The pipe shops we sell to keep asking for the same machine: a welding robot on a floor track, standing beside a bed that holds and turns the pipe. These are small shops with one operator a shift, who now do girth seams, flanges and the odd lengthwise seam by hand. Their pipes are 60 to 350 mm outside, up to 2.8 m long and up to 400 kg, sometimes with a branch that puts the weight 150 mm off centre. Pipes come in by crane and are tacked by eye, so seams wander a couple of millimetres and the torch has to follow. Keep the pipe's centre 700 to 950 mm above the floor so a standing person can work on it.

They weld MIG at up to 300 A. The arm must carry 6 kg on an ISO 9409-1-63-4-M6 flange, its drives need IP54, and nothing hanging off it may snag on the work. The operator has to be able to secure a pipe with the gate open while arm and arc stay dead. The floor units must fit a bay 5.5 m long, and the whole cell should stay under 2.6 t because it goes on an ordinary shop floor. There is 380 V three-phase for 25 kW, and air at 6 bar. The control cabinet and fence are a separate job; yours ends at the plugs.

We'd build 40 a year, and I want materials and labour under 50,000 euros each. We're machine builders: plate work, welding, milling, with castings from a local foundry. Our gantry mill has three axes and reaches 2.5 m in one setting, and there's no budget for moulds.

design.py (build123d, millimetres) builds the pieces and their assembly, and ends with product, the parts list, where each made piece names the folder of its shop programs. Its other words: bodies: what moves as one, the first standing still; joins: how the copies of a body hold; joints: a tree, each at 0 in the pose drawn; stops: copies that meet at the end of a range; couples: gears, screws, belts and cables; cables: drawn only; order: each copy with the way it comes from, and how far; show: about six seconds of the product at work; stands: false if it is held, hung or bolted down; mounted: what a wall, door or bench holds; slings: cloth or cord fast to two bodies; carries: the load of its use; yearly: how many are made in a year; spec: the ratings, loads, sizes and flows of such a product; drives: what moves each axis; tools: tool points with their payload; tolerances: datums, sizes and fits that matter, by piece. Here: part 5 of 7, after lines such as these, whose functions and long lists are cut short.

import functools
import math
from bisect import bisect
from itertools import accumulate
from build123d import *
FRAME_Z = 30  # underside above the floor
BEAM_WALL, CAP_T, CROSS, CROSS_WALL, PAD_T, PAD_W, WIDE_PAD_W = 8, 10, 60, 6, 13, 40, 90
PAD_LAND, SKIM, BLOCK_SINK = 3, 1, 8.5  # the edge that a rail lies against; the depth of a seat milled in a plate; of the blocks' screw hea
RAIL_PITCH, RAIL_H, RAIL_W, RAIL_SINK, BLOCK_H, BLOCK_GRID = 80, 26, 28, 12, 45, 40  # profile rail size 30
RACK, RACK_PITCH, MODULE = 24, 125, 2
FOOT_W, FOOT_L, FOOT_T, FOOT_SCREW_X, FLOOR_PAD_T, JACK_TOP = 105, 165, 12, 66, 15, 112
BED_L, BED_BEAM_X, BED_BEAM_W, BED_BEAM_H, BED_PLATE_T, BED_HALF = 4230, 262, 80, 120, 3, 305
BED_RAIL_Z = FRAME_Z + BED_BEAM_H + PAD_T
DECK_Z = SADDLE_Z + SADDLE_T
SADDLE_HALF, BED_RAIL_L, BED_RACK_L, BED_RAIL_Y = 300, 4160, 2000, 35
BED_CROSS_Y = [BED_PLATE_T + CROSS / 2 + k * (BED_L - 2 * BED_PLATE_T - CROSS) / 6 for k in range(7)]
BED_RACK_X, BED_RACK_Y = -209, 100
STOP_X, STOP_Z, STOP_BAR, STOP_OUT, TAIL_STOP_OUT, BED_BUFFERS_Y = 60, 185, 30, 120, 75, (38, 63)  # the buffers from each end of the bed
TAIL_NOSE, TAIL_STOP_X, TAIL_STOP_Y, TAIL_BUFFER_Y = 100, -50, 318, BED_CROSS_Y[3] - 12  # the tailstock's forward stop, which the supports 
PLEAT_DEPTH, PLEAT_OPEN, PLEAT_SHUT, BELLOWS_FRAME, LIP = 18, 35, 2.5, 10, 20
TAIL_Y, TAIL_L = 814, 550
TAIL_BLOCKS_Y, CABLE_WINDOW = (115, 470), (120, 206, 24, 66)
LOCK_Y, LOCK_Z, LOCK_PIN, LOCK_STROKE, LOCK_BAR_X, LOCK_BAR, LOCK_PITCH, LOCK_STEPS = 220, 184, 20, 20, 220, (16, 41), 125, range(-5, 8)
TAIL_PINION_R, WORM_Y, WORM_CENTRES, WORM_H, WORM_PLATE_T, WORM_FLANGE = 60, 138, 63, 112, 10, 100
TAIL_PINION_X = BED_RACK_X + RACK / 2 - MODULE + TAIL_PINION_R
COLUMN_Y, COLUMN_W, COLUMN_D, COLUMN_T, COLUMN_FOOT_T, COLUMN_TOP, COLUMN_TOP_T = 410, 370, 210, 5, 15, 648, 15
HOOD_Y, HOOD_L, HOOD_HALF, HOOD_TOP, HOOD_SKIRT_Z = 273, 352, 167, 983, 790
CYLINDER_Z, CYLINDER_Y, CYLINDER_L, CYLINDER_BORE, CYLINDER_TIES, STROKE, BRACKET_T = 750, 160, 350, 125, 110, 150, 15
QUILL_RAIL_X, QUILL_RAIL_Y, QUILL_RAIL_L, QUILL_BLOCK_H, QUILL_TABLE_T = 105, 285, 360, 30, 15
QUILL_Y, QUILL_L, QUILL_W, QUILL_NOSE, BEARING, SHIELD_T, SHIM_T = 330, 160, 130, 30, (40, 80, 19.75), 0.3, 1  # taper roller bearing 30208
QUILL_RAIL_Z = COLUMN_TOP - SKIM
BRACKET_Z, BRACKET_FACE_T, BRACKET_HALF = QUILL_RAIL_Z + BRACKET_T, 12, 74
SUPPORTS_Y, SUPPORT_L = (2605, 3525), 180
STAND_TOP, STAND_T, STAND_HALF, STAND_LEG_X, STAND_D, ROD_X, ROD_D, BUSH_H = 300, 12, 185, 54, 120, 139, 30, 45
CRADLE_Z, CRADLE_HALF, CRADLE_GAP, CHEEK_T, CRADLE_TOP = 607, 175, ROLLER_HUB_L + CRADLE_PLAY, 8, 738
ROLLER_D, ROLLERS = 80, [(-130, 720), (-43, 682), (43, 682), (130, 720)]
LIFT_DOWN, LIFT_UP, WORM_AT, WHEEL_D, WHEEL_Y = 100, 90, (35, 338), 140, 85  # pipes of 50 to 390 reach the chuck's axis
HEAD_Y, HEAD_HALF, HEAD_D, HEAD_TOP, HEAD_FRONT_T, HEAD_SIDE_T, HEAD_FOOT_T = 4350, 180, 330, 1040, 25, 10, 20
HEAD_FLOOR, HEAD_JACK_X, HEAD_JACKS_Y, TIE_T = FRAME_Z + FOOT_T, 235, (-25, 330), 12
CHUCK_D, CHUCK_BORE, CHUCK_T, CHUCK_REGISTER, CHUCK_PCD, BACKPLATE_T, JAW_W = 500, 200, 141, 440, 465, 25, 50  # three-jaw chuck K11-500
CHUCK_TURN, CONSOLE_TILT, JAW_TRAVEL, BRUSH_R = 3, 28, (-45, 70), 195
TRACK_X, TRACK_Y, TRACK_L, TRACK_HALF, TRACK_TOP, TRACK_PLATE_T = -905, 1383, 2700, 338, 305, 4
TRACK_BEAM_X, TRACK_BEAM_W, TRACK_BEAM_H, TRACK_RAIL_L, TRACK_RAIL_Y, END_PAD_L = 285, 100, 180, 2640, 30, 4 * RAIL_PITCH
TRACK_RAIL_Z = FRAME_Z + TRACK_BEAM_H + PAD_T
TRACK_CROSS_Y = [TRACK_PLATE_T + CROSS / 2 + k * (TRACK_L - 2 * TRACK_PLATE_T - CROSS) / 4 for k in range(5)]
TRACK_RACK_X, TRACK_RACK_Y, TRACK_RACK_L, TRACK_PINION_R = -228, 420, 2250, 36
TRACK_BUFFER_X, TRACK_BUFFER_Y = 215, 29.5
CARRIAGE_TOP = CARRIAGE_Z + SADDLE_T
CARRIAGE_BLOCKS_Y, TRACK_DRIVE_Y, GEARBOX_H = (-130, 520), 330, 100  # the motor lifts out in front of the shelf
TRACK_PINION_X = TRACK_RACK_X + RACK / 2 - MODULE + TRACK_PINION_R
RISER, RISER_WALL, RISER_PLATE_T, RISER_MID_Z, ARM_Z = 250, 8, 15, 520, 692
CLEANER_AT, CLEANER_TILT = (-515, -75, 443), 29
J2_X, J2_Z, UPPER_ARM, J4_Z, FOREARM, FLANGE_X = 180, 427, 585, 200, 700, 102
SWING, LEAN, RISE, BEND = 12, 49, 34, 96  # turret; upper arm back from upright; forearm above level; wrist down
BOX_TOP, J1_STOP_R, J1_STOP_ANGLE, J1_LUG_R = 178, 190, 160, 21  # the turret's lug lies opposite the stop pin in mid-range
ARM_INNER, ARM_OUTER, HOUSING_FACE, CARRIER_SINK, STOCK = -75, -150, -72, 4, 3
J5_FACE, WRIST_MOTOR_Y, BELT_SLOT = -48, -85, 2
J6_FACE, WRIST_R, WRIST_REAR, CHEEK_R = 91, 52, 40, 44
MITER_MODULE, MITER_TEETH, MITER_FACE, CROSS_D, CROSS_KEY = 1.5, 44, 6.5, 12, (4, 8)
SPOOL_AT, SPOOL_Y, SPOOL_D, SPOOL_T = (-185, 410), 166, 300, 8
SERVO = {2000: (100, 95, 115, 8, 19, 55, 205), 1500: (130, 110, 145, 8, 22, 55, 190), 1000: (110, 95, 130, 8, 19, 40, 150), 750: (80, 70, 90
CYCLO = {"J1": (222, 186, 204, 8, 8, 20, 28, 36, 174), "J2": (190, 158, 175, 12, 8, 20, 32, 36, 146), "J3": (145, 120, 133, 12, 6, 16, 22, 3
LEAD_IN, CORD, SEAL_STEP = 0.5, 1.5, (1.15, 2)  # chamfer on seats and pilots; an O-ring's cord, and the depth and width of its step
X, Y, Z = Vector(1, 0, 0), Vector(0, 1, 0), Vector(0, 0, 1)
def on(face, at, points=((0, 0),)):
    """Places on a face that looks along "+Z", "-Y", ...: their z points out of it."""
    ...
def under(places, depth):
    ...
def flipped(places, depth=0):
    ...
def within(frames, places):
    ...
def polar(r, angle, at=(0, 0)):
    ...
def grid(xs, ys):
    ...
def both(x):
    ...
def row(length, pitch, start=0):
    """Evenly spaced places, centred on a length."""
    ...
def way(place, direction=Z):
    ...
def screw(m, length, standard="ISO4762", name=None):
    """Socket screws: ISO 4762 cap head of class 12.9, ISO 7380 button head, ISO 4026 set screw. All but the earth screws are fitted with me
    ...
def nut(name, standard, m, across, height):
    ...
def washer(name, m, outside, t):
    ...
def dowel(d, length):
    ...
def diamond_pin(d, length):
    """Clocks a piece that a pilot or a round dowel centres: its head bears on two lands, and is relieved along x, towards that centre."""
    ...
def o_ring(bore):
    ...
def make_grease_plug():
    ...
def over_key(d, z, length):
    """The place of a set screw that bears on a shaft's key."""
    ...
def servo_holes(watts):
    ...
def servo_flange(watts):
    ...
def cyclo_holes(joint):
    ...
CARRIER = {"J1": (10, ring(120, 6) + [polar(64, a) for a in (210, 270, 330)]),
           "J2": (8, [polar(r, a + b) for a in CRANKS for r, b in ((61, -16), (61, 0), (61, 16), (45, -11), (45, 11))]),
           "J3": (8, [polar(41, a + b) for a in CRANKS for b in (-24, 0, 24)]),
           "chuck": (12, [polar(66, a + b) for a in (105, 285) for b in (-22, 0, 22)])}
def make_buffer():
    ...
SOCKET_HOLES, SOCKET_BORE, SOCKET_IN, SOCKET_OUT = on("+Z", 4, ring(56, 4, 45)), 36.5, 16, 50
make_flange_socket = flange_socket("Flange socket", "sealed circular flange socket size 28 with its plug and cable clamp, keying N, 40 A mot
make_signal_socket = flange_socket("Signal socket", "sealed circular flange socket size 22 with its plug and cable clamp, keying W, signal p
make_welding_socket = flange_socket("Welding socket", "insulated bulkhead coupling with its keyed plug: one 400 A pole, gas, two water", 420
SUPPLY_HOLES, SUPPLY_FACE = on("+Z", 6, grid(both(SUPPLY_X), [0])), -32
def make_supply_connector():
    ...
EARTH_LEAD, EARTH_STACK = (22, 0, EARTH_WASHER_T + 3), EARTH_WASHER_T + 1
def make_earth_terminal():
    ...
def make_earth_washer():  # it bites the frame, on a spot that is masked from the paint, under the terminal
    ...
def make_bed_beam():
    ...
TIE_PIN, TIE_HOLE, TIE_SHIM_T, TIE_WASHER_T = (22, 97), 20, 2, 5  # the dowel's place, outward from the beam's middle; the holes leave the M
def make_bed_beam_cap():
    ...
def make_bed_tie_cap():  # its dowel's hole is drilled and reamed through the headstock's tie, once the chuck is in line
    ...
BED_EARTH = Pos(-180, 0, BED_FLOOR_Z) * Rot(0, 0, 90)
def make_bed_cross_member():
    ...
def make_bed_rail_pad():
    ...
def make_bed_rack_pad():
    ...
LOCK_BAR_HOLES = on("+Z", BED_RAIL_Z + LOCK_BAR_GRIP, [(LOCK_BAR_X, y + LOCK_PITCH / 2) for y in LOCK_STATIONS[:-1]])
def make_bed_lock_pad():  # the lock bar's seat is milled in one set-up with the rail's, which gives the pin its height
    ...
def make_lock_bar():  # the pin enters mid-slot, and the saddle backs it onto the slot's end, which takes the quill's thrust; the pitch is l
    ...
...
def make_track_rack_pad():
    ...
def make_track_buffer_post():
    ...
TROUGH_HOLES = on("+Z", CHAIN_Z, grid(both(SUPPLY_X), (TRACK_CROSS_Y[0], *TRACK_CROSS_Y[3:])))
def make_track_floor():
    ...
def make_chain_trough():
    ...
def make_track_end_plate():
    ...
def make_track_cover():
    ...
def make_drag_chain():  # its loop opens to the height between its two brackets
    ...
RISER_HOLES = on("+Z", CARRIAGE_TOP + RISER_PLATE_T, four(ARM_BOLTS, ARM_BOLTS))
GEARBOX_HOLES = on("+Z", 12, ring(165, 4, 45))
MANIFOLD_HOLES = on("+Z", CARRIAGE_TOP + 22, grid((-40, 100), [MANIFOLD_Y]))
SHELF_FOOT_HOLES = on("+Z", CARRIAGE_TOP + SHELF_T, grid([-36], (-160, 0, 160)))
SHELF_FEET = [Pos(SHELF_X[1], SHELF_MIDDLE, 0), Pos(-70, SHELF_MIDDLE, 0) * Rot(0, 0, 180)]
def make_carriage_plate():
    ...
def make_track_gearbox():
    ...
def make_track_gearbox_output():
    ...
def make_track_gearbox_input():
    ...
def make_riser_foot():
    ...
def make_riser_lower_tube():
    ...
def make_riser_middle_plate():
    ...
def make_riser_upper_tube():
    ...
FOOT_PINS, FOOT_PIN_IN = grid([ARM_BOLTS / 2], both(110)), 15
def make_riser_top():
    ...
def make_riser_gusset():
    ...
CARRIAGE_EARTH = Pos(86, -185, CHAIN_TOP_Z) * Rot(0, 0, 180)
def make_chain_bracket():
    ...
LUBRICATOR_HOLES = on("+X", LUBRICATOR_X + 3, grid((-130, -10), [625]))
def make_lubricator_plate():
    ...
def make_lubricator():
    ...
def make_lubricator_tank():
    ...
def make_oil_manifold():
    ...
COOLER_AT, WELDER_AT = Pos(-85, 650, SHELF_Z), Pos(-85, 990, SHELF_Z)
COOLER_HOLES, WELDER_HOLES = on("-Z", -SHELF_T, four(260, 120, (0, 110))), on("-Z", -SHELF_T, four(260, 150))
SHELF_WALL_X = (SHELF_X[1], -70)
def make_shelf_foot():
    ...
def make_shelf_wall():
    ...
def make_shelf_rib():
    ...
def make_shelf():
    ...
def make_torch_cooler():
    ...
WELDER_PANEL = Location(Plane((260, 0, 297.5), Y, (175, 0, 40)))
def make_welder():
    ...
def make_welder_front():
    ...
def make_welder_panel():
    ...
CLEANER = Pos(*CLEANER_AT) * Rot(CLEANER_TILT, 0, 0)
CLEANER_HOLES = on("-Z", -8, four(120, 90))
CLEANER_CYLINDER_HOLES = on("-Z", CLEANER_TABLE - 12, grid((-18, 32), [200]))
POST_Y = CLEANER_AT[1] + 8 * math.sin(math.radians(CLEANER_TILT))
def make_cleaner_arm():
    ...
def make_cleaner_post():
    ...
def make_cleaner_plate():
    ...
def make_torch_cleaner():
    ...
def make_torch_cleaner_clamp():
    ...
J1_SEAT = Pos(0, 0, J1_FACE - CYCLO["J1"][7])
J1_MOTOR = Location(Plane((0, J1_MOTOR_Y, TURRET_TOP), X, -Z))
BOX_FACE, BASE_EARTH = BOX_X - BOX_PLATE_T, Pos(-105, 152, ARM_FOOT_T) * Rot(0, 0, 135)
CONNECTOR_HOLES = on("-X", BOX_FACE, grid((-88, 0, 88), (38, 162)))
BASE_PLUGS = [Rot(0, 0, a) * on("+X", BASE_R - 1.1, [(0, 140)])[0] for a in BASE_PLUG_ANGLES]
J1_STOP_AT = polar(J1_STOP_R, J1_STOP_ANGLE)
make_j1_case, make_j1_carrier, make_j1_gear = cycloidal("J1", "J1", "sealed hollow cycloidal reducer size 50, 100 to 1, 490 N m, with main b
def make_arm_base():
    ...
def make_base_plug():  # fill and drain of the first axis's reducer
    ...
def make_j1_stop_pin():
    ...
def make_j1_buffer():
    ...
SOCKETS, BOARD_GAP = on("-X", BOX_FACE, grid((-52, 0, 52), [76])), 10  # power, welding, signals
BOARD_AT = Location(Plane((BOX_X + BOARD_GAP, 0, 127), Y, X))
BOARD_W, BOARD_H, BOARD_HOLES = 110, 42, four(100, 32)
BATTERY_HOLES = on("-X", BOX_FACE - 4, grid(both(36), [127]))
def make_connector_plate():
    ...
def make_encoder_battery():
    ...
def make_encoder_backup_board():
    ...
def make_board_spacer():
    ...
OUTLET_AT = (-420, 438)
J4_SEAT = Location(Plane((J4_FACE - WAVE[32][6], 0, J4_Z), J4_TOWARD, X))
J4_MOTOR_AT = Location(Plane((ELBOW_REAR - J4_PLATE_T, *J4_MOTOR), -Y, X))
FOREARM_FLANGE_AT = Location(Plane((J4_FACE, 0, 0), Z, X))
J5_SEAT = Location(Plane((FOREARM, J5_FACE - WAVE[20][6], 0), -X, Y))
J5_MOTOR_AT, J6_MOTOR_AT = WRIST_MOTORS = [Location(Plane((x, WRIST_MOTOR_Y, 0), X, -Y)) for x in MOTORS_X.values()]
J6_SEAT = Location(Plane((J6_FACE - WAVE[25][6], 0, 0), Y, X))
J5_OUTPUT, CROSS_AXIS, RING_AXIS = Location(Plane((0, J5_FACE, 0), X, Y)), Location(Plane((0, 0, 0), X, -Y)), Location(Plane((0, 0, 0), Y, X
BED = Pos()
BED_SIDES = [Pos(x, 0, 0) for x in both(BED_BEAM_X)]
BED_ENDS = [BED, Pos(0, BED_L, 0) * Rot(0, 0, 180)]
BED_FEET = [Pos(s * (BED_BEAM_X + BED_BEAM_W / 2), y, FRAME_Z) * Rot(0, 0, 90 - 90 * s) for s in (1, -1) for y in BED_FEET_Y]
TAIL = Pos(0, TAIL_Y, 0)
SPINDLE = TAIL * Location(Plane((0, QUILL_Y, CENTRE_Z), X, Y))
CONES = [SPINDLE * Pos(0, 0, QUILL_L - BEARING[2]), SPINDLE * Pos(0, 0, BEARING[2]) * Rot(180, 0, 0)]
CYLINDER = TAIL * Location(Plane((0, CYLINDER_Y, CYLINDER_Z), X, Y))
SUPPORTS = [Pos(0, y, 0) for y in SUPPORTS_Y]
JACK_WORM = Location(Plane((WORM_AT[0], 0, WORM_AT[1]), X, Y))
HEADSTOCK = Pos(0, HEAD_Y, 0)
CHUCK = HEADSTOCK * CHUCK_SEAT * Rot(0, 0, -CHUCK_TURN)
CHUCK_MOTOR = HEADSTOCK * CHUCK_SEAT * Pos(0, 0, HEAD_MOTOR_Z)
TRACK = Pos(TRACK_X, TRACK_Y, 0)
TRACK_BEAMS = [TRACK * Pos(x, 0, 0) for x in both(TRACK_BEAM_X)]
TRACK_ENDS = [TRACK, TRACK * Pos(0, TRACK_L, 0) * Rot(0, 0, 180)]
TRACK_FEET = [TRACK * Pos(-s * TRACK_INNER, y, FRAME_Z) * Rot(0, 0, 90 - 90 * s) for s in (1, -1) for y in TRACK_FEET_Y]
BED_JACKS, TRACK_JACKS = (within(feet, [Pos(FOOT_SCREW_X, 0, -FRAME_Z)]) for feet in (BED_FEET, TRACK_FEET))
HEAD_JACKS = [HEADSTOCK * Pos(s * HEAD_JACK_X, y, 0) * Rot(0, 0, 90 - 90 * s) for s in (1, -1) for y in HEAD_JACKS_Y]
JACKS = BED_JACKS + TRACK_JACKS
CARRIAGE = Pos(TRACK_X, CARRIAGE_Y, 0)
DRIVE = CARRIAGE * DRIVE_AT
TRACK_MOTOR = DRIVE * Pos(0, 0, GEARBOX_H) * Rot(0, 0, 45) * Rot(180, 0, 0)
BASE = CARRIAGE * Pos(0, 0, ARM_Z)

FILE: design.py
TURRET = BASE * Rot(0, 0, SWING)
UPPER = TURRET * Location(Plane((J2_X, ARM_INNER, J2_Z), X, -Y)) * Rot(0, 0, 90 + LEAN)
J3_AT = polar(UPPER_ARM, 90 + LEAN, (J2_X, J2_Z))
ELBOW_AT = TURRET * Pos(J3_AT[0], 0, J3_AT[1]) * Rot(0, -RISE, 0)
FORE = ELBOW_AT * Pos(0, 0, J4_Z)
FORE_FLANGE = FORE * FOREARM_FLANGE_AT
WRIST = FORE * Pos(FOREARM, 0, 0) * Rot(0, BEND, 0)
TOOL = WRIST * Location(Plane((J6_FACE, 0, 0), Y, X))
SPOOL = TURRET * Location(Plane((SPOOL_AT[0], SPOOL_Y + SPOOL_T / 2, SPOOL_AT[1]), X, Y))
OUTLET = TURRET * Pos(OUTLET_AT[0], SPOOL_Y + SPOOL_T / 2, OUTLET_AT[1])
J4_PULLEY = ELBOW_AT * J4_MOTOR_AT * Pos(0, 0, J4_SEAT.position.X - J4_MOTOR_AT.position.X)
J5_PULLEY, J6_PULLEY = (FORE * at * Pos(0, 0, WRIST_MOTOR_Y - J5_SEAT.position.Y) * Rot(180, 0, 0) for at in WRIST_MOTORS)
CROSS_SHAFT, RING_GEAR = WRIST * CROSS_AXIS, WRIST * RING_AXIS * Rot(0, 0, 180 / MITER_TEETH)
CROSS_PULLEY = CROSS_SHAFT * Pos(0, 0, -J5_SEAT.position.Y) * Rot(180, 0, 0)
J6_INPUT = WRIST * J6_SEAT * Rot(0, 0, 180 / MITER_TEETH)
BED_PINION, TRACK_PINION = TAIL * Pos(TAIL_PINION_X, WORM_Y, BED_RAIL_Z), CARRIAGE * Pos(TRACK_PINION_X, TRACK_DRIVE_Y, TRACK_RAIL_Z)
LOCK_PIN_AT = TAIL * on("+X", LOCK_FACE, [(LOCK_Y, LOCK_Z)])[0]
BED_POSTS = [end * Pos(s * STOP_X, y, 0) for end, s, y in zip(BED_ENDS, (1, -1), BED_BUFFERS_Y)] + [Pos(TAIL_STOP_X, TAIL_BUFFER_Y, 0) * Rot(0, 0, 180)]
TRACK_POSTS = within(TRACK_ENDS, [Pos(x, TRACK_BUFFER_Y, 0) for x in both(TRACK_BUFFER_X)])
HANDWHEELS = [s * JACK_WORM * Rot(a, 0, 0) * Pos(0, 0, WHEEL_Y) for s, a in zip(SUPPORTS, (0, 180))]
JAWS = [CHUCK * Pos(0, 0, CHUCK_Z + CHUCK_T) * Rot(0, 0, a) for a in (0, 120, 240)]
HEAD_SOCKETS = [HEADSTOCK * on(face, x, [HEAD_SOCKET])[0] for face, x in zip(("-X", "+X"), both(HEAD_HALF))]
EARTHS = {"bed": Pos(0, BED_CROSS_Y[2], 0) * BED_EARTH, "tailstock": TAIL * TAIL_EARTH, "headstock": HEADSTOCK * Pos(HEAD_SIDE_T / 2 - HEAD_HALF, 0, 0) * HEAD_EARTH,
          "track": TRACK * Pos(0, TRACK_CROSS_Y[2], 0) * TRACK_EARTH, "carriage": CARRIAGE * CARRIAGE_EARTH, "arm": BASE * BASE_EARTH}
HALF_TURNS = [Pos(), Rot(0, 0, 180)]

# ---------------------------------------------------------------- assembly: each line is a step
COPIES, BODIES, STEPS, ASIDE, SEAMS = {}, {"frame": []}, [], {}, []


def fit(make, body, places, side=Z, travel=0, join=(), aside=None, then=None, into=None, too=False, each=(None,), **how):
    """Copies of a piece on a body. side: where they come from, in their own coordinates. join: a word and the pieces that they are joined to.
    aside: the group that they are built into; then: where that group comes from, when it is complete. too: in one step with the line before. each: frames that repeat the line."""
    shape, fitted = make(), []
    for k, frame in enumerate(each):
        number = f" {k + 1}" if frame else ""
        steps, sides = ASIDE.setdefault(aside + number, []) if aside else STEPS, {}
        for n, place in enumerate(places if isinstance(places, list) else [places]):
            place = frame * place if frame else place
            copies = COPIES.setdefault(make.title, [])
            name, owner = f"{make.title}-{len(copies) + 1}", (body[n] if isinstance(body, list) else body) + number
            fitted.append(shape.moved(place))
            copies.append((name, owner, fitted[-1]))
            BODIES.setdefault(owner, []).append(name)
            SEAMS.extend((copies[-1], join[0], other) for other in join[1:])
            sides.setdefault(tuple(round(v, 5) + 0.0 for v in way(place, side.normalized())), []).append(name)
        for direction, names in sides.items():
            if too:
                next(s for s in reversed(steps) if s.get("from", list(direction)) == list(direction))["put"] += names
            else:
                steps.append({"put": names, **(how or {"from": list(direction), "travel": travel or getattr(make, "length", 140) + 10})})
        if then:
            STEPS.append({"group": aside + number, "steps": ASIDE.pop(aside + number)})
            (ASIDE[into + number] if into else STEPS).append({"put": ["@" + aside + number], **({"path": [list(v) for v in then]} if isinstance(then, list) else {"from": list(then.normalized()), "travel": round(then.length)})})
    return fitted


def joins():
    """Each copy with those of the named pieces, on its own body, that it touches."""
    box = functools.cache(lambda name: next(c[2] for c in COPIES[name.rpartition("-")[0]] if c[0] == name).bounding_box(optimal=False))
    near = lambda a, b: all(p <= q + 0.1 for p, q in zip((*a.min, *b.min), (*b.max, *a.max)))
    return [[*pair, word] for *pair, word in sorted({(*sorted((name, other)), word) for (name, body, _), word, make in SEAMS for other, owner, _ in COPIES[make.title] if other != name and owner == body and near(box(name), box(other))})]


if __name__ == "__main__":
    assembly = Compound(children=[
        *fit(make_bed_beam, "frame", BED_SIDES),  # Bed beam
        *fit(make_bed_cross_member, "frame", [Pos(0, y, 0) * Rot(0, 0, 180 * (y > BED_L / 2)) for y in BED_CROSS_Y], join=("weld", make_bed_beam, make_bed_beam_cap, make_bed_tie_cap)),  # Bed cross member
        *fit(make_bed_beam_cap, "frame", within(BED_SIDES, [Pos(0, BED_PLATE_T + CAP_T / 2, 0)]), -Y, join=("weld", make_bed_beam)),  # Bed beam cap
        *fit(make_bed_tie_cap, "frame", [side * Pos(0, BED_L - BED_PLATE_T - CAP_T / 2, 0) * turn for side, turn in zip(BED_SIDES, HALF_TURNS[::-1])], join=("weld", make_bed_beam)),  # Bed tie cap
        *fit(make_bed_rack_pad, "frame", BED_SIDES[0] * Pos(0, 0, BED_RAIL_Z), join=("weld", make_bed_beam)),  # Bed rack pad
        *fit(make_bed_lock_pad, "frame", BED_SIDES[1] * Pos(0, 0, BED_RAIL_Z), join=("weld", make_bed_beam)),  # Bed lock pad
        *fit(make_bed_rail_pad, "frame", [BED_SIDES[1] * Pos(0, BED_RAIL_L / 2, BED_RAIL_Z), BED_ENDS[1] * BED_SIDES[1] * Pos(0, 0, BED_RAIL_Z)], join=("weld", make_bed_beam)),  # Bed rail pad
        *fit(make_connector_shelf, "frame", BED, Y, join=("weld", make_bed_cross_member)),  # Connector shelf
        *fit(make_cable_tray, "frame", BED, join=("weld", make_bed_cross_member)),  # Cable tray
        *fit(make_bed_buffer_post, "frame", BED_POSTS, join=("weld", make_bed_cross_member)),  # Bed buffer post
        *fit(make_foot_plate, "frame", BED_FEET, X, join=("weld", make_bed_beam)),  # Foot plate
        *fit(make_foot_lug, "frame", within(BED_FEET, [Pos(0, y, FOOT_T) for y in both(FOOT_L / 2 - FOOT_T)]), join=("weld", make_foot_plate, make_bed_beam)),  # Foot lug
        *fit(make_track_beam, "frame", within(TRACK, TRACK_SIDES), aside="track frame"),  # Track beam
        *fit(make_track_cross_member, "frame", [TRACK * Pos(0, y, 0) * Rot(0, 0, 180 * (y > TRACK_L / 2)) for y in TRACK_CROSS_Y], travel=200, join=("weld", make_track_beam), aside="track frame"),  # Track cross member
        *fit(make_track_beam_cap, "frame", within(TRACK_ENDS, [Pos(x, TRACK_PLATE_T + CAP_T / 2, 0) for x in both(TRACK_BEAM_X)]), -Y, join=("weld", make_track_beam), aside="track frame"),  # Track beam cap
        *fit(make_track_rack_pad, "frame", TRACK_BEAMS[0] * Pos(0, 0, TRACK_RAIL_Z), join=("weld", make_track_beam), aside="track frame"),  # Track rack pad
        *fit(make_track_rail_pad, "frame", TRACK_BEAMS[1] * Pos(0, 0, TRACK_RAIL_Z), join=("weld", make_track_beam), aside="track frame"),  # Track rail pad
        *fit(make_track_end_pad, "frame", [beam * Pos(0, TRACK_RAIL_Y + END_PAD_L / 2, TRACK_RAIL_Z) * turn for beam, turn in zip(TRACK_BEAMS, HALF_TURNS[::-1])], join=("weld", make_track_beam), aside="track frame"),  # Track end pad
        *fit(make_track_buffer_post, "frame", TRACK_POSTS, join=("weld", make_track_cross_member, make_track_beam), aside="track frame"),  # Track buffer post
        *fit(make_foot_plate, "frame", TRACK_FEET, -Z, 60, join=("weld", make_track_beam), aside="track frame"),  # Foot plate
        *fit(make_stand_gusset, "frame", within(TRACK_FEET, [Pos(0, y, FOOT_T) for y in both(FOOT_L / 2 - FOOT_T)]), X, 60, join=("weld", make_foot_plate, make_track_beam), aside="track frame", then=Z * 300),  # Stand gusset
        *fit(make_floor_pad, "frame", BED_JACKS, X, 100),  # Floor pad
        *fit(make_track_floor_pad, "frame", TRACK_JACKS, X, 100),  # Track floor pad
        *fit(make_jack_lock_nut, "frame", under(JACKS, -FRAME_Z - FOOT_T), travel=220),  # Jack lock nut
        *fit(make_jack_screw, "frame", JACKS, travel=220),  # Jack screw
        *fit(screw(12, 110), "frame", under(JACKS, -JACK_TOP)),  # Cap screw M12x110
        *fit(make_buffer, "frame", within(BED_POSTS, on("+Y", 0, [(0, STOP_Z)])) + within(TRACK_POSTS, on("+Y", 0, [(0, TRACK_BUFFER_Z)])), travel=30),  # Buffer
        *fit(make_tailstock_drag_chain, "frame", BED, in_place="threaded"),  # Tailstock drag chain
        *fit(screw(6, 14), "frame", TRAY_HOLES),  # Cap screw M6x14
        *fit(make_supply_connector, "frame", BED_SUPPLY),  # Supply connector
        *fit(screw(6, 20), "frame", within(BED_SUPPLY, SUPPLY_HOLES)),  # Cap screw M6x20
        *fit(make_earth_washer, "frame", [EARTHS["bed"], EARTHS["track"]]),  # Earth washer
        *fit(make_earth_terminal, "frame", [EARTHS["bed"], EARTHS["track"]]),  # Earth terminal
        *fit(screw(6, 8, name="Earth screw"), "frame", under([EARTHS["bed"], EARTHS["track"]], -EARTH_STACK)),  # Earth screw
        *fit(make_bed_rail, "frame", within(BED_SIDES, [Pos(0, BED_RAIL_Y, BED_RAIL_Z)])),  # Bed rail
        *fit(make_bed_rail, "frame", within(BED_SIDES, [Pos(0, BED_RAIL_Y + BED_RAIL_L / 2, BED_RAIL_Z)])),  # Bed rail
        *fit(screw(8, 25), "frame", within(BED_SIDES, on("+Z", BED_RAIL_Z + RAIL_H - RAIL_SINK, grid([0], row(BED_RAIL_L, RAIL_PITCH, BED_RAIL_Y))))),  # Cap screw M8x25
        *fit(make_lock_bar, "frame", BED),  # Lock bar
        *fit(screw(8, 40), "frame", LOCK_BAR_HOLES),  # Cap screw M8x40

        *fit(make_bed_block, "support 2", within(BED_SIDES, [Pos(0, SUPPORTS_Y[1], BED_RAIL_Z)]), -Y, SUPPORTS_Y[1] + 60),  # Bed rail block
        *fit(make_rail_clamp, "support 2", SUPPORTS[1] * RAIL_CLAMP_AT, -Y, SUPPORTS_Y[1]),  # Rail clamp
        *fit(make_bed_block, "support 1", within(BED_SIDES, [Pos(0, SUPPORTS_Y[0], BED_RAIL_Z)]), -Y, SUPPORTS_Y[0] + 60),  # Bed rail block
        *fit(make_rail_clamp, "support 1", SUPPORTS[0] * RAIL_CLAMP_AT, -Y, SUPPORTS_Y[0]),  # Rail clamp
        *fit(make_bed_block, "tailstock", within(BED_SIDES, [Pos(0, TAIL_Y + TAIL_BLOCKS_Y[1], BED_RAIL_Z)]), -Y, TAIL_Y + TAIL_L),  # Bed rail block
        *fit(make_bed_block, "tailstock", within(BED_SIDES, [Pos(0, TAIL_Y + TAIL_BLOCKS_Y[0], BED_RAIL_Z)]), -Y, TAIL_Y + TAIL_L),  # Bed rail block
        *fit(make_bed_rack, "frame", Pos(BED_RACK_X, BED_RACK_Y, BED_RAIL_Z)),  # Tailstock rack
        *fit(make_bed_pinion, "tailstock pinion", BED_PINION, too=True),  # Tailstock pinion
        *fit(screw(6, 25), "frame", on("+Z", BED_RAIL_Z + RACK - 7, grid([BED_RACK_X - 2], row(BED_RACK_L, RACK_PITCH, BED_RACK_Y)))),  # Cap screw M6x25
        *fit(make_tailstock_saddle, "tailstock", TAIL * TAIL_MIDDLE, aside="tailstock saddle"),  # Tailstock saddle
        *fit(make_tailstock_stop_bar, "tailstock", TAIL, -Z, join=("weld", make_tailstock_saddle), aside="tailstock saddle"),  # Tailstock stop bar
        *fit(make_tailstock_stop_block, "tailstock", TAIL, -Z, join=("weld", make_tailstock_saddle), aside="tailstock saddle"),  # Tailstock stop block
        *fit(make_tailstock_switch, "tailstock", TAIL, X, 40, aside="tailstock saddle"),  # Tailstock switch
        *fit(screw(4, 30), "tailstock", within(TAIL, SWITCH_HOLES), aside="tailstock saddle"),  # Cap screw M4x30
        *fit(make_tailstock_lock, "tailstock", TAIL, -Z, aside="tailstock saddle"),  # Tailstock lock
        *fit(make_tailstock_lock_pin, "lock pin", LOCK_PIN_AT, -Y, aside="tailstock saddle", too=True),  # Tailstock lock pin
        *fit(screw(10, 20), "tailstock", within(TAIL, under(LOCK_HOLES, 11)), aside="tailstock saddle"),  # Cap screw M10x20
        *fit(make_tailstock_valve_block, "tailstock", TAIL, -Z, aside="tailstock saddle"),  # Tailstock valve block
        *fit(screw(6, 20), "tailstock", within(TAIL, under(VALVE_BLOCK_HOLES, 8)), aside="tailstock saddle", then=Z * 150),  # Cap screw M6x20
        *fit(make_earth_washer, "tailstock", EARTHS["tailstock"]),  # Earth washer
        *fit(make_earth_terminal, "tailstock", EARTHS["tailstock"]),  # Earth terminal
        *fit(screw(6, 8, name="Earth screw"), "tailstock", under([EARTHS["tailstock"]], -EARTH_STACK)),  # Earth screw
        *fit(screw(8, 20), "tailstock", within(TAIL, on("+Z", DECK_Z - BLOCK_SINK, block_holes(BED_BEAM_X, TAIL_BLOCKS_Y)))),  # Cap screw M8x20
        *fit(screw(6, 14), "tailstock", within(TAIL, TAIL_CHAIN_HOLES)),  # Cap screw M6x14
        *fit(make_tailstock_skirt, "tailstock", within(TAIL * TAIL_MIDDLE, HALF_TURNS)),  # Tailstock skirt
        *fit(screw(5, 10, "ISO7380"), "tailstock", within(TAIL * TAIL_MIDDLE, within(HALF_TURNS, skirt_holes(TAIL_L)))),  # Button screw M5x10
        *fit(make_worm_gearbox_plate, "tailstock", TAIL, aside="tailstock drive"),  # Worm gearbox plate
        *fit(make_worm_gearbox, "tailstock", TAIL * WORM_BOX, aside="tailstock drive"),  # Worm gearbox
        *fit(make_worm_gearbox_output, "tailstock pinion", TAIL * WORM_BOX, aside="tailstock drive", too=True),  # Worm gearbox output
        *fit(make_worm_gearbox_worm, "tailstock rotor", TAIL * WORM_BOX * WORM_MOTOR, -X, aside="tailstock drive", too=True),  # Worm gearbox worm
        *fit(screw(8, 20), "tailstock", within(TAIL, WORM_HOLES), aside="tailstock drive"),  # Cap screw M8x20
        *fit(make_tail_motor, "tailstock", TAIL * WORM_BOX * WORM_MOTOR, -Z, aside="tailstock drive"),  # Tailstock motor
        *fit(make_tail_rotor, "tailstock rotor", TAIL * WORM_BOX * WORM_MOTOR, -Z, aside="tailstock drive", too=True),  # Tailstock motor rotor
        *fit(screw(8, 25), "tailstock", within(TAIL * WORM_BOX * WORM_MOTOR, on("-Z", -servo_flange(1000), servo_holes(1000))), aside="tailstock drive", then=Z * 150),  # Cap screw M8x25
        *fit(screw(8, 25), "tailstock", within(TAIL, WORM_PLATE_HOLES)),  # Cap screw M8x25
        *fit(screw(6, 10, "ISO4026"), "tailstock pinion", within(BED_PINION, over_key(25, RACK + 6, 10))),  # Set screw M6x10
        *fit(make_column_foot, "tailstock", TAIL, aside="column"),  # Column foot
        *fit(make_column_half, "tailstock", within(TAIL * Pos(0, COLUMN_Y, 0), HALF_TURNS[:1]), join=("weld", make_column_foot), aside="column"),  # Column half
        *fit(make_column_half, "tailstock", within(TAIL * Pos(0, COLUMN_Y, 0), HALF_TURNS[1:]), -Y, join=("weld", make_column_foot, make_column_half), aside="column"),  # Column half
        *fit(make_column_gusset, "tailstock", within(TAIL * Pos(0, COLUMN_Y, 0), within(HALF_TURNS, [Pos(COLUMN_W / 2, y, COLUMN_LOW) for y in both(64)])), X, join=("weld", make_column_foot, make_column_half), aside="column"),  # Column gusset
        *fit(make_column_top, "tailstock", TAIL, join=("weld", make_column_half), aside="column", then=Z * 200),  # Column top
        *fit(screw(12, 30), "tailstock", within(TAIL, COLUMN_HOLES)),  # Cap screw M12x30
        *fit(make_stop_station, "tailstock", TAIL, X),  # Stop station
        *fit(make_stop_station_button, "tailstock", within(TAIL, on("+X", COLUMN_W / 2, [(STATION_Y, COLUMN_HIGH - 34)])), too=True),  # Stop station button
        *fit(screw(4, 22), "tailstock", within(TAIL, STATION_HOLES)),  # Cap screw M4x22
        *fit(make_cylinder_bracket_foot, "tailstock", TAIL, aside="cylinder"),  # Cylinder bracket foot
        *fit(make_cylinder_bracket_face, "tailstock", TAIL, join=("weld", make_cylinder_bracket_foot), aside="cylinder"),  # Cylinder bracket face
        *fit(make_cylinder_bracket_rib, "tailstock", [TAIL * Pos(x, CYLINDER_Y + BRACKET_FACE_T, BRACKET_Z) * Rot(0, 0, 90) for x in both(BRACKET_HALF - 4)], X, join=("weld", make_cylinder_bracket_foot, make_cylinder_bracket_face), aside="cylinder"),  # Cylinder bracket rib
        *fit(make_air_cylinder, "tailstock", CYLINDER, -Z, 200, aside="cylinder"),  # Air cylinder
        *fit(make_air_cylinder_rod, "quill", CYLINDER, -Z, aside="cylinder", too=True),  # Air cylinder rod
        *fit(screw(12, 30), "tailstock", within(TAIL, CYLINDER_HOLES), aside="cylinder", then=Z * 100),  # Cap screw M12x30
        *fit(screw(10, 30), "tailstock", within(TAIL, BRACKET_HOLES)),  # Cap screw M10x30
        *fit(make_rod_lock_nut, "quill", CYLINDER * Pos(0, 0, COUPLER_Z), travel=60),  # Rod lock nut
        *fit(make_quill_rail, "tailstock", [TAIL * Pos(x, QUILL_RAIL_Y, QUILL_RAIL_Z) for x in both(QUILL_RAIL_X)]),  # Quill rail
        *fit(screw(5, 16), "tailstock", within(TAIL, on("+Z", QUILL_RAIL_Z + 9, QUILL_RAIL_HOLES))),  # Cap screw M5x16
        *fit(make_quill_block, "quill", [TAIL * Pos(*at, QUILL_RAIL_Z) for at in QUILL_BLOCKS[0::2]], Y, QUILL_RAIL_L),  # Quill rail block
        *fit(make_quill_block, "quill", [TAIL * Pos(*at, QUILL_RAIL_Z) for at in QUILL_BLOCKS[1::2]], Y, QUILL_RAIL_L),  # Quill rail block
        *fit(make_quill_housing, "quill", TAIL, aside="quill"),  # Quill housing
        *fit(make_spindle_bearing_cup, "quill", CONES, join=("press", make_quill_housing), aside="quill"),  # Spindle bearing cup
        *fit(make_grease_nipple, "quill", within(TAIL, QUILL_NIPPLE), travel=20, aside="quill"),  # Grease nipple
        *fit(make_tail_spindle, "tail spindle", SPINDLE, aside="spindle"),  # Tail spindle
        *fit(make_spindle_shield, "tail spindle", CONES[0], -Z, QUILL_L + 20, aside="spindle"),  # Spindle shield
        *fit(make_spindle_bearing_cone, "tail spindle", CONES[0], -Z, QUILL_L + 20, join=("press", make_tail_spindle), aside="spindle", then=Y * (QUILL_L + 20), into="quill"),  # Spindle bearing cone
        *fit(make_spindle_bearing_cone, "tail spindle", CONES[1], travel=40, aside="quill"),  # Spindle bearing cone
        *fit(make_spindle_shield, "tail spindle", CONES[1], travel=20, aside="quill"),  # Spindle shield
        *fit(make_spindle_shim, "tail spindle", SPINDLE, -Z, 20, aside="quill"),  # Spindle shim
        *fit(washer("Spindle washer", 12, 52, 6), "tail spindle", flipped([SPINDLE], SHIELD_T), aside="quill"),  # Spindle washer
        *fit(screw(12, 30), "tail spindle", flipped([SPINDLE], SHIELD_T + 6), aside="quill"),  # Cap screw M12x30
        *fit(screw(12, 40, "ISO4026"), "tail spindle", SPINDLE * Pos(0, 0, SPINDLE_END + 38), aside="quill"),  # Set screw M12x40
        *fit(make_pipe_centre, "tail spindle", SPINDLE * Pos(0, 0, SPINDLE_END), aside="quill"),  # Pipe centre
        *fit(make_centre_point, "tail spindle", SPINDLE * Pos(0, 0, SPINDLE_END), aside="quill"),  # Centre point
        *fit(make_rod_coupler, "quill", CYLINDER * Pos(0, 0, COUPLER_Z), -Z, 50, aside="quill"),  # Rod coupler
        *fit(make_quill_table, "quill", TAIL, -Z, aside="quill"),  # Quill table
        *fit(screw(12, 35), "quill", within(TAIL, QUILL_HOLES), aside="quill", then=Y * 400),  # Cap screw M12x35
        *fit(screw(5, 20), "quill", within(TAIL, QUILL_BLOCK_HOLES)),  # Cap screw M5x20
        *fit(make_hood_top, "tailstock", TAIL, aside="hood"),  # Hood top
        *fit(make_hood_side, "tailstock", within(TAIL, HOOD_SIDES), X, join=("weld", make_hood_top), aside="hood"),  # Hood side
        *fit(make_hood_handle, "tailstock", TAIL * Pos(75, HOOD_Y + 150, HOOD_TOP), aside="hood"),  # Hood handle
        *fit(screw(5, 10, "ISO7380"), "tailstock", within(TAIL, HANDLE_HOLES), aside="hood", then=Z * 350),  # Button screw M5x10
        *fit(screw(5, 10, "ISO7380"), "tailstock", within(TAIL, within(HOOD_SIDES, HOOD_HOLES))),  # Button screw M5x10
        *fit(make_support_saddle, "support", BED, aside="support", each=SUPPORTS),  # Support saddle
        *fit(make_support_stop_bar, "support", BED, -Z, join=("weld", make_support_saddle), aside="support", each=SUPPORTS),  # Support stop bar
        *fit(make_stand_leg, "support", [Pos(x, 0, 0) for x in (*both(STAND_LEG_X), *both(STAND_HALF - STAND_T / 2))], join=("weld", make_support_saddle), aside="support", each=SUPPORTS),  # Stand leg
        *fit(make_stand_gusset, "support", within(HALF_TURNS, [Pos(STAND_HALF, y, DECK_Z) for y in both(45)]), join=("weld", make_support_saddle, make_stand_leg), aside="support", each=SUPPORTS),  # Stand gusset
        *fit(make_stand_top, "support", BED, join=("weld", make_stand_leg), aside="support", each=SUPPORTS),  # Stand top
        *fit(make_stand_knee, "support", within(HALF_TURNS, [Pos(STAND_LEG_X + STAND_T / 2, y, STAND_TOP - STAND_T) * Rot(180, 0, 0) for y in both(45)]), X, 50, join=("weld", make_stand_leg, make_stand_top), aside="support", each=SUPPORTS),  # Stand knee
        *fit(make_guide_bush, "support", BUSHES, aside="support", each=SUPPORTS),  # Guide bush
        *fit(screw(5, 16), "support", within(BUSHES, BUSH_HOLES), travel=50, aside="support", each=SUPPORTS),  # Cap screw M5x16
        *fit(make_screw_jack, "support", BED, aside="support", each=SUPPORTS),  # Screw jack
        *fit(make_screw_jack_spindle, "lift", BED, aside="support", too=True, each=SUPPORTS),  # Screw jack spindle
        *fit(make_screw_jack_worm, "handwheel", JACK_WORM, -Y, aside="support", too=True, each=SUPPORTS),  # Screw jack worm
        *fit(screw(8, 25), "support", JACK_HOLES, aside="support", each=SUPPORTS),  # Cap screw M8x25
        *fit(make_guide_rod, "lift", [Pos(*at) for at in ROD_AT], travel=180, aside="support", each=SUPPORTS),  # Guide rod
        *fit(make_cradle_floor, "lift", BED, aside="cradle", each=SUPPORTS),  # Cradle floor
        *fit(make_cradle_cheek, "lift", [Pos(0, y, 0) for y in both((CRADLE_GAP + CHEEK_T) / 2)], join=("weld", make_cradle_floor), aside="cradle", each=SUPPORTS),  # Cradle cheek
        *fit(make_cradle_end, "lift", [Pos(x, 0, 0) for x in both(CRADLE_HALF - CHEEK_T / 2)], join=("weld", make_cradle_floor, make_cradle_cheek), aside="cradle", then=Z * 100, into="support", each=SUPPORTS),  # Cradle end
        *fit(screw(10, 30), "lift", on("+Z", CRADLE_FLOOR, ROD_AT), travel=140, aside="support", each=SUPPORTS),  # Cap screw M10x30
        *fit(screw(8, 20), "lift", JACK_FLANGE_HOLES, aside="support", each=SUPPORTS),  # Cap screw M8x20
        *fit(make_roller, [f"roller {k}" for k in "ABCD"], on("-Y", 0, ROLLERS), Y, aside="support", each=SUPPORTS),  # Roller
        *fit(make_roller_hub, "lift", on("-Y", 0, ROLLERS), Y, aside="support", too=True, each=SUPPORTS),  # Roller hub
        *fit(screw(10, 85), "lift", on("-Y", -CRADLE_GAP / 2 - CHEEK_T, ROLLERS), aside="support", each=SUPPORTS),  # Cap screw M10x85
        *fit(nut("Axle nut", "ISO4032", 10, 16, 8.4), "lift", on("+Y", CRADLE_GAP / 2 + CHEEK_T, ROLLERS), travel=30, aside="support", then=Z * 150, each=SUPPORTS),  # Axle nut
        *fit(screw(8, 20), "support", on("+Z", DECK_Z - BLOCK_SINK, block_holes(BED_BEAM_X, [0])), each=SUPPORTS),  # Cap screw M8x20
        *fit(screw(6, 20), "support", within(RAIL_CLAMP_AT, under(RAIL_CLAMP_HOLES, 8)), each=SUPPORTS),  # Cap screw M6x20
        *fit(make_support_skirt, "support", HALF_TURNS, each=SUPPORTS),  # Support skirt
        *fit(screw(5, 10, "ISO7380"), "support", within(HALF_TURNS, skirt_holes(SUPPORT_L)), each=SUPPORTS),  # Button screw M5x10
        *fit(make_handwheel, ["handwheel 1", "handwheel 2"], HANDWHEELS, travel=40),  # Handwheel
        *fit(screw(4, 6, "ISO4026"), ["handwheel 1", "handwheel 2"], within(HANDWHEELS, over_key(14, -16, 6))),  # Set screw M4x6
        *fit(make_bellows_clamp_strip, "frame", BED_ENDS),  # Bellows clamp strip
        *fit(make_end_bellows, "tailstock", Pos(0, BELLOWS_SPANS[0][0], 0), in_place="opened"),  # End bellows
        *fit(make_tail_bellows, "tailstock", Pos(0, BELLOWS_SPANS[1][0], 0), in_place="opened"),  # Tail bellows
        *fit(make_middle_bellows, "support 1", Pos(0, BELLOWS_SPANS[2][0], 0), in_place="opened"),  # Middle bellows
        *fit(make_head_bellows, "frame", Pos(0, BELLOWS_SPANS[3][0], 0), in_place="opened"),  # Head bellows
        *fit(screw(5, 10, "ISO7380"), "tailstock", within(TAIL, on("+Z", DECK_Z + 2, grid(LIP_X, (LIP / 2, TAIL_L - LIP / 2))))),  # Button screw M5x10
        *fit(screw(5, 10, "ISO7380"), "support", on("+Z", DECK_Z + 2, grid(LIP_X, [LIP / 2 - SUPPORT_L / 2])), each=SUPPORTS),  # Button screw M5x10
        *fit(make_lip_cover, "support", BED, Y, 60, each=SUPPORTS),  # Lip cover
        *fit(screw(5, 12, "ISO7380"), "support", LIP_COVER_HOLES, each=SUPPORTS),  # Button screw M5x12
        *fit(make_bellows_sleeve, "frame", within(BED_ENDS, on("-Y", BED_PLATE_T, BELLOWS_FRAME_HOLES)), travel=20),  # Bellows sleeve
        *fit(make_bed_end_plate, "frame", BED_ENDS[0], -Y),  # Bed end plate
        *fit(make_bed_head_plate, "frame", BED_ENDS[1], -Y),  # Bed head plate
        *fit(screw(6, 12, "ISO7380"), "frame", within(BED_ENDS, on("-Y", 0, BED_PLATE_HOLES))),  # Button screw M6x12
        *fit(make_pedestal_foot, "frame", HEADSTOCK, aside="headstock"),  # Pedestal foot
        *fit(make_pedestal_front, "frame", HEADSTOCK, join=("weld", make_pedestal_foot), aside="headstock"),  # Pedestal front
        *fit(make_pedestal_tie, "frame", HEADSTOCK, -Y, join=("weld", make_pedestal_foot), aside="headstock"),  # Pedestal tie
        *fit(make_pedestal_tie_rib, "frame", [HEADSTOCK * Pos(x, 0, 0) for x in both(HEAD_HALF - HEAD_SIDE_T)], join=("weld", make_pedestal_foot, make_pedestal_front, make_pedestal_tie), aside="headstock"),  # Pedestal tie rib
        *fit(make_pedestal_side, "frame", [HEADSTOCK * Pos(x, 0, 0) for x in both(HEAD_HALF - HEAD_SIDE_T / 2)], Y, 350, join=("weld", make_pedestal_foot, make_pedestal_front), aside="headstock"),  # Pedestal side
        *fit(make_pedestal_door_post, "frame", [HEADSTOCK * Pos(x, 0, 0) for x in both(HEAD_HALF - 22)], Y, join=("weld", make_pedestal_side), aside="headstock"),  # Pedestal door post
        *fit(make_pedestal_gusset, "frame", [HEADSTOCK * Pos(s * HEAD_HALF, y, HEAD_FLOOR) * Rot(0, 0, 90 - 90 * s) for s in (1, -1) for y in (15, 270)], X, join=("weld", make_pedestal_foot), aside="headstock"),  # Pedestal gusset
        *fit(make_pedestal_top, "frame", HEADSTOCK, join=("weld", make_pedestal_front, make_pedestal_side), aside="headstock"),  # Pedestal top
        *fit(make_floor_pad, "frame", HEAD_JACKS, X, 100, aside="headstock"),  # Floor pad
        *fit(make_jack_lock_nut, "frame", under(HEAD_JACKS, -HEAD_FLOOR), travel=HEAD_TOP, aside="headstock"),  # Jack lock nut
        *fit(make_jack_screw, "frame", HEAD_JACKS, travel=HEAD_TOP, aside="headstock"),  # Jack screw
        *fit(screw(12, 110), "frame", under(HEAD_JACKS, -JACK_TOP), travel=HEAD_TOP, aside="headstock"),  # Cap screw M12x110
        *fit(make_flange_socket, "frame", HEAD_SOCKETS[0], travel=30, aside="headstock"),  # Flange socket
        *fit(make_signal_socket, "frame", HEAD_SOCKETS[1], travel=30, aside="headstock"),  # Signal socket
        *fit(screw(4, 12), "frame", within(HEAD_SOCKETS, SOCKET_HOLES), aside="headstock"),  # Cap screw M4x12
        *fit(make_earth_washer, "frame", EARTHS["headstock"], path=[[60, 0, 0], [0, 120, 0]], aside="headstock"),  # Earth washer
        *fit(make_earth_terminal, "frame", EARTHS["headstock"], path=[[60, 0, 0], [0, 120, 0]], aside="headstock"),  # Earth terminal
        *fit(screw(6, 8, name="Earth screw"), "frame", under([EARTHS["headstock"]], -EARTH_STACK), path=[[60, 0, 0], [0, 120, 0]], aside="headstock"),  # Earth screw
        *fit(o_ring(CYCLO["chuck"][1]), "frame", HEADSTOCK * CHUCK_SEAT * Pos(0, 0, -SEAL_STEP[0] / 2), travel=50, aside="headstock"),  # O-ring 204
        *fit(make_head_case, "frame", HEADSTOCK * CHUCK_SEAT, aside="headstock"),  # Chuck reducer case
        *fit(make_head_carrier, "chuck", CHUCK, aside="headstock", too=True),  # Chuck reducer carrier
        *fit(make_head_gear, "chuck rotor", CHUCK_MOTOR, aside="headstock", too=True),  # Chuck reducer input gear
        *fit(screw(12, 40), "frame", within(HEADSTOCK * CHUCK_SEAT, on("+Z", CYCLO["chuck"][5], cyclo_holes("chuck"))), aside="headstock"),  # Cap screw M12x40
        *fit(o_ring(CYCLO["chuck"][1]), "frame", HEADSTOCK * CHUCK_SEAT * Pos(0, 0, SEAL_STEP[0] / 2 - HEAD_WALL), -Z, 320, aside="headstock"),  # O-ring 204
        *fit(make_chuck_motor_plate, "frame", HEADSTOCK * CHUCK_SEAT, -Z, 320, aside="headstock"),  # Chuck motor plate
        *fit(screw(10, 45), "frame", within(HEADSTOCK * CHUCK_SEAT, HEAD_PLATE_HOLES), travel=320, aside="headstock"),  # Cap screw M10x45
        *fit(make_grease_plug, "frame", within(HEADSTOCK * CHUCK_SEAT, HEAD_PORTS), travel=320, aside="headstock"),  # Grease plug
        *fit(o_ring(SERVO[1500][1]), "frame", CHUCK_MOTOR * Pos(0, 0, SEAL_STEP[0] / 2), -Z, 320, aside="headstock"),  # O-ring 110
        *fit(make_head_motor, "frame", CHUCK_MOTOR, -Z, 360, aside="headstock"),  # Chuck motor
        *fit(make_head_rotor, "chuck rotor", CHUCK_MOTOR, -Z, aside="headstock", too=True),  # Chuck motor rotor
        *fit(screw(8, 25), "frame", within(CHUCK_MOTOR, on("-Z", -servo_flange(1500), servo_holes(1500))), travel=320, aside="headstock"),  # Cap screw M8x25
        *fit(make_return_brush, "frame", HEADSTOCK * BRUSH_AT, -Y, aside="headstock"),  # Return brush
        *fit(screw(8, 25), "frame", within(HEADSTOCK * BRUSH_AT, BRUSH_HOLES), aside="headstock"),  # Cap screw M8x25
        *fit(make_chuck_backplate, "chuck", CHUCK, aside="headstock"),  # Chuck backplate
        *fit(screw(12, 45), "chuck", within(CHUCK, on("+Z", CHUCK_Z + 5, CARRIER["chuck"][1])), aside="headstock"),  # Cap screw M12x45
        *fit(make_chuck, "chuck", CHUCK * Pos(0, 0, CHUCK_Z), aside="headstock"),  # Chuck
        *fit(make_chuck_jaw, ["jaw 1", "jaw 2", "jaw 3"], JAWS, aside="headstock", too=True),  # Chuck jaw
        *fit(screw(16, 140), "chuck", within(CHUCK, on("+Z", CHUCK_Z + CHUCK_T - 17, CHUCK_HOLES)), travel=170, aside="headstock"),  # Cap screw M16x140
        *fit(make_pedestal_door, "frame", HEADSTOCK, Y, aside="headstock"),  # Pedestal door
        *fit(screw(6, 10, "ISO7380"), "frame", within(HEADSTOCK, HEAD_DOOR_HOLES), aside="headstock", then=Y * 400),  # Button screw M6x10
        *fit(make_tie_shim, "frame", BED_SIDES),  # Tie shim
        *fit(make_tie_washer, "frame", within(HEADSTOCK, TIE_HOLES), travel=30),  # Tie washer
        *fit(screw(12, 35), "frame", within(HEADSTOCK, under(TIE_HOLES, -TIE_WASHER_T))),  # Cap screw M12x35
        *fit(dowel(10, 28), "frame", within(HEADSTOCK, under(TIE_PINS, 28)), join=("press", make_pedestal_tie)),  # Dowel 10x28
        *fit(make_console_plate, "frame", HEADSTOCK * CONSOLE_AT, aside="console"),  # Console plate
        *fit(make_console, "frame", HEADSTOCK * CONSOLE_AT, aside="console"),  # Console
        *fit(make_emergency_stop_button, "frame", HEADSTOCK * CONSOLE_AT * CONSOLE_FACE * on("+X", 0, [(80, 205)])[0], Vector(0, *polar(1, CONSOLE_TILT)), aside="console", too=True),  # Emergency stop button
        *fit(make_mode_switch, "frame", HEADSTOCK * CONSOLE_AT * CONSOLE_FACE * on("+X", 0, [(110, 26)])[0], Vector(0, *polar(1, CONSOLE_TILT)), aside="console", too=True),  # Mode switch
        *fit(screw(6, 16), "frame", within(HEADSTOCK * CONSOLE_AT, CONSOLE_HOLES), aside="console", then=Z * 100),  # Cap screw M6x16
        *fit(screw(6, 16), "frame", within(HEADSTOCK * CONSOLE_AT, CONSOLE_PLATE_HOLES)),  # Cap screw M6x16
        *fit(make_track_floor, "frame", TRACK),  # Track floor
        *fit(make_chain_trough, "frame", TRACK),  # Chain trough
        *fit(screw(6, 12, "ISO7380"), "frame", within(TRACK, TROUGH_HOLES)),  # Button screw M6x12
        *fit(make_track_rail, "frame", within(TRACK_BEAMS, [Pos(0, TRACK_RAIL_Y, TRACK_RAIL_Z)])),  # Track rail
        *fit(screw(8, 25), "frame", within(TRACK_BEAMS, on("+Z", TRACK_RAIL_Z + RAIL_H - RAIL_SINK, grid([0], row(TRACK_RAIL_L, RAIL_PITCH, TRACK_RAIL_Y))))),  # Cap screw M8x25
        *fit(make_track_block, "carriage", [CARRIAGE * Pos(x, CARRIAGE_BLOCKS_Y[1], TRACK_RAIL_Z) for x in both(TRACK_BEAM_X)], -Y, TRACK_L / 2),  # Track rail block
        *fit(make_track_block, "carriage", [CARRIAGE * Pos(x, CARRIAGE_BLOCKS_Y[0], TRACK_RAIL_Z) for x in both(TRACK_BEAM_X)], -Y, TRACK_L / 2),  # Track rail block
        *fit(make_track_rack, "frame", TRACK * Pos(TRACK_RACK_X, TRACK_RACK_Y, TRACK_RAIL_Z)),  # Track rack
        *fit(make_track_pinion, "track pinion", TRACK_PINION, too=True),  # Track pinion
        *fit(screw(6, 25), "frame", within(TRACK, on("+Z", TRACK_RAIL_Z + RACK - 7, grid([TRACK_RACK_X - 2], row(TRACK_RACK_L, RACK_PITCH, TRACK_RACK_Y))))),  # Cap screw M6x25

        *fit(make_carriage_plate, "carriage", CARRIAGE),  # Carriage plate
        *fit(screw(8, 20), "carriage", within(CARRIAGE, on("+Z", CARRIAGE_TOP - BLOCK_SINK, block_holes(TRACK_BEAM_X, CARRIAGE_BLOCKS_Y)))),  # Cap screw M8x20
        *fit(make_track_gearbox, "carriage", DRIVE),  # Track gearbox
        *fit(make_track_gearbox_output, "track pinion", DRIVE, too=True),  # Track gearbox output
        *fit(make_track_gearbox_input, "track rotor", TRACK_MOTOR, -Z, too=True),  # Track gearbox input
        *fit(screw(8, 25), "carriage", within(DRIVE, GEARBOX_HOLES)),  # Cap screw M8x25
        *fit(screw(6, 10, "ISO4026"), "track pinion", within(TRACK_PINION, over_key(25, RACK + 6, 10))),  # Set screw M6x10
        *fit(make_track_motor, "carriage", TRACK_MOTOR, -Z),  # Track motor
        *fit(make_track_rotor, "track rotor", TRACK_MOTOR, -Z, too=True),  # Track motor rotor
        *fit(screw(8, 25), "carriage", within(TRACK_MOTOR, on("-Z", -servo_flange(1500), servo_holes(1500)))),  # Cap screw M8x25
        *fit(make_oil_manifold, "carriage", CARRIAGE),  # Oil manifold
        *fit(screw(6, 35), "carriage", within(CARRIAGE, MANIFOLD_HOLES)),  # Cap screw M6x35
        *fit(make_riser_foot, "carriage", CARRIAGE, aside="riser"),  # Riser foot
        *fit(make_riser_lower_tube, "carriage", CARRIAGE, join=("weld", make_riser_foot), aside="riser"),  # Riser lower tube
        *fit(make_chain_bracket, "carriage", CARRIAGE, -Y, join=("weld", make_riser_lower_tube), aside="riser"),  # Chain bracket
        *fit(make_cleaner_arm, "carriage", CARRIAGE, -X, join=("weld", make_riser_lower_tube), aside="riser"),  # Cleaner arm
        *fit(make_cleaner_post, "carriage", CARRIAGE * Pos(CLEANER_AT[0], POST_Y, 0), join=("weld", make_cleaner_arm), aside="riser"),  # Cleaner post
        *fit(make_cleaner_plate, "carriage", CARRIAGE * CLEANER, join=("weld", make_cleaner_post), aside="riser"),  # Cleaner plate
        *fit(make_riser_middle_plate, "carriage", CARRIAGE, join=("weld", make_riser_lower_tube), aside="riser"),  # Riser middle plate
        *fit(make_riser_upper_tube, "carriage", CARRIAGE, join=("weld", make_riser_middle_plate), aside="riser"),  # Riser upper tube
        *fit(make_riser_gusset, "carriage", [CARRIAGE * Rot(0, 0, a) * Pos(RISER / 2, y, RISER_MID_Z + RISER_PLATE_T) for a in (90, 180, 270) for y in both(107)], X, join=("weld", make_riser_middle_plate, make_riser_upper_tube), aside="riser"),  # Riser gusset
        *fit(make_riser_top, "carriage", CARRIAGE, join=("weld", make_riser_upper_tube), aside="riser"),  # Riser top
        *fit(make_lubricator_plate, "carriage", CARRIAGE, X, join=("weld", make_riser_top, make_riser_middle_plate), aside="riser", then=Z * 300),  # Lubricator plate
        *fit(screw(16, 35), "carriage", within(CARRIAGE, RISER_HOLES)),  # Cap screw M16x35
        *fit(make_lubricator, "carriage", CARRIAGE, X),  # Lubricator
        *fit(make_lubricator_tank, "carriage", CARRIAGE, X, too=True),  # Lubricator tank
        *fit(screw(6, 10), "carriage", within(CARRIAGE, LUBRICATOR_HOLES)),  # Cap screw M6x10
        *fit(make_drag_chain, "frame", TRACK, in_place="threaded"),  # Drag chain
        *fit(make_supply_connector, "frame", TRACK * CHAIN_FIXED, path=[[0, 40, 0], [0, 0, 300]]),  # Supply connector
        *fit(screw(6, 25), "frame", within(TRACK * CHAIN_FIXED, SUPPLY_HOLES)),  # Cap screw M6x25
        *fit(make_supply_connector, "carriage", TRACK * CHAIN_MOVING, path=[[0, 29, 0], [400, 0, 0]]),  # Supply connector
        *fit(screw(6, 20), "carriage", within(TRACK * CHAIN_MOVING, SUPPLY_HOLES)),  # Cap screw M6x20
        *fit(make_earth_washer, "carriage", EARTHS["carriage"], travel=30),  # Earth washer
        *fit(make_earth_terminal, "carriage", EARTHS["carriage"], travel=30),  # Earth terminal
        *fit(screw(6, 8, name="Earth screw"), "carriage", under([EARTHS["carriage"]], -EARTH_STACK)),  # Earth screw
        *fit(make_shelf_foot, "carriage", within(CARRIAGE, SHELF_FEET), aside="shelf"),  # Shelf foot
        *fit(make_shelf_wall, "carriage", CARRIAGE * Pos(SHELF_WALL_X[0], 0, 0), join=("weld", make_shelf_foot), aside="shelf"),  # Shelf wall
        *fit(make_shelf_rib, "carriage", CARRIAGE * Pos(SHELF_WALL_X[1], 0, 0), join=("weld", make_shelf_foot), aside="shelf"),  # Shelf rib
        *fit(make_shelf, "carriage", CARRIAGE, travel=260, join=("weld", make_shelf_wall, make_shelf_rib), aside="shelf", then=Z * 420),  # Shelf
        *fit(screw(8, 20), "carriage", within(CARRIAGE, within(SHELF_FEET, SHELF_FOOT_HOLES))),  # Cap screw M8x20
        *fit(make_torch_cooler, "carriage", CARRIAGE * COOLER_AT, travel=260),  # Torch cooler
        *fit(make_welder, "carriage", CARRIAGE * WELDER_AT, travel=360),  # Welder
        *fit(make_welder_front, "carriage", CARRIAGE * WELDER_AT, too=True),  # Welder front
        *fit(make_welder_panel, "carriage", CARRIAGE * WELDER_AT * WELDER_PANEL, way(WELDER_PANEL.inverse()), too=True),  # Welder panel
        *fit(screw(8, 20), "carriage", within(CARRIAGE * COOLER_AT, COOLER_HOLES) + within(CARRIAGE * WELDER_AT, WELDER_HOLES)),  # Cap screw M8x20
        *fit(make_torch_cleaner, "carriage", CARRIAGE * CLEANER),  # Torch cleaner
        *fit(make_torch_cleaner_clamp, "carriage", CARRIAGE * CLEANER),  # Torch cleaner clamp
        *fit(screw(6, 20), "carriage", within(CARRIAGE * CLEANER, CLEANER_CYLINDER_HOLES)),  # Cap screw M6x20
        *fit(screw(8, 20), "carriage", within(CARRIAGE * CLEANER, CLEANER_HOLES)),  # Cap screw M8x20
        *fit(make_track_cover, "frame", within(TRACK, TRACK_SIDES), X, 100),  # Track cover
        *fit(screw(6, 10, "ISO7380"), "frame", within(TRACK, within(TRACK_SIDES, TRACK_COVER_HOLES))),  # Button screw M6x10
        *fit(make_track_end_plate, "frame", TRACK_ENDS, -Y),  # Track end plate
        *fit(screw(6, 12, "ISO7380"), "frame", within(TRACK_ENDS, on("-Y", 0, TRACK_PLATE_HOLES))),  # Button screw M6x12
        *fit(dowel(12, 30), "carriage", within(BASE, on("+Z", -FOOT_PIN_IN, FOOT_PINS[:1])), join=("press", make_riser_top)),  # Dowel 12x30
        *fit(diamond_pin(12, 30), "carriage", BASE * Pos(*FOOT_PINS[1], -FOOT_PIN_IN) * Rot(0, 0, 90), join=("press", make_riser_top)),  # Diamond pin 12x30
        *fit(make_arm_base, "carriage", BASE, aside="arm"),  # Arm base
        *fit(make_base_plug, "carriage", within(BASE, BASE_PLUGS), travel=30, aside="arm"),  # Base plug
        *fit(make_j1_buffer, "carriage", BASE * Pos(*J1_STOP_AT, BOX_TOP), travel=60, aside="arm"),  # J1 buffer
        *fit(make_j1_stop_pin, "carriage", BASE * Pos(*J1_STOP_AT), join=("press", make_arm_base), aside="arm"),  # J1 stop pin
        *fit(make_earth_washer, "carriage", EARTHS["arm"], travel=30, aside="arm"),  # Earth washer
        *fit(make_earth_terminal, "carriage", EARTHS["arm"], travel=30, aside="arm"),  # Earth terminal
        *fit(screw(6, 8, name="Earth screw"), "carriage", under([EARTHS["arm"]], -EARTH_STACK), aside="arm"),  # Earth screw
        *fit(make_connector_plate, "carriage", BASE, aside="connector plate"),  # Connector plate
        *fit(make_board_spacer, "carriage", within(BASE * BOARD_AT, on("+Z", 0, BOARD_HOLES)), travel=20, aside="connector plate"),  # Board spacer
        *fit(make_encoder_backup_board, "carriage", BASE * BOARD_AT, travel=20, aside="connector plate"),  # Encoder backup board
        *fit(screw(3, 16), "carriage", within(BASE * BOARD_AT, on("+Z", 1.6, BOARD_HOLES)), aside="connector plate"),  # Cap screw M3x16
        *fit(make_flange_socket, "carriage", BASE * SOCKETS[0], travel=40, aside="connector plate"),  # Flange socket
        *fit(make_signal_socket, "carriage", BASE * SOCKETS[2], travel=40, aside="connector plate"),  # Signal socket
        *fit(make_welding_socket, "carriage", BASE * SOCKETS[1], travel=40, aside="connector plate"),  # Welding socket
        *fit(make_encoder_battery, "carriage", BASE, -X, 30, aside="connector plate"),  # Encoder battery
        *fit(screw(4, 8), "carriage", within(BASE, within(SOCKETS, SOCKET_HOLES) + BATTERY_HOLES), aside="connector plate", then=-X * 60, into="arm"),  # Cap screw M4x8
        *fit(screw(5, 10, "ISO7380"), "carriage", within(BASE, CONNECTOR_HOLES), aside="arm"),  # Button screw M5x10
        *fit(make_j1_case, "carriage", BASE * J1_SEAT, aside="arm"),  # J1 reducer case
        *fit(make_j1_carrier, "turret", TURRET * J1_SEAT, aside="arm", too=True),  # J1 reducer carrier
        *fit(make_j1_gear, "J1 rotor", TURRET * J1_MOTOR, -Z, aside="arm", too=True),  # J1 reducer input gear
        *fit(screw(8, 35), "carriage", within(BASE * J1_SEAT, on("+Z", CYCLO["J1"][5], cyclo_holes("J1"))), aside="arm", then=Z * 150),  # Cap screw M8x35
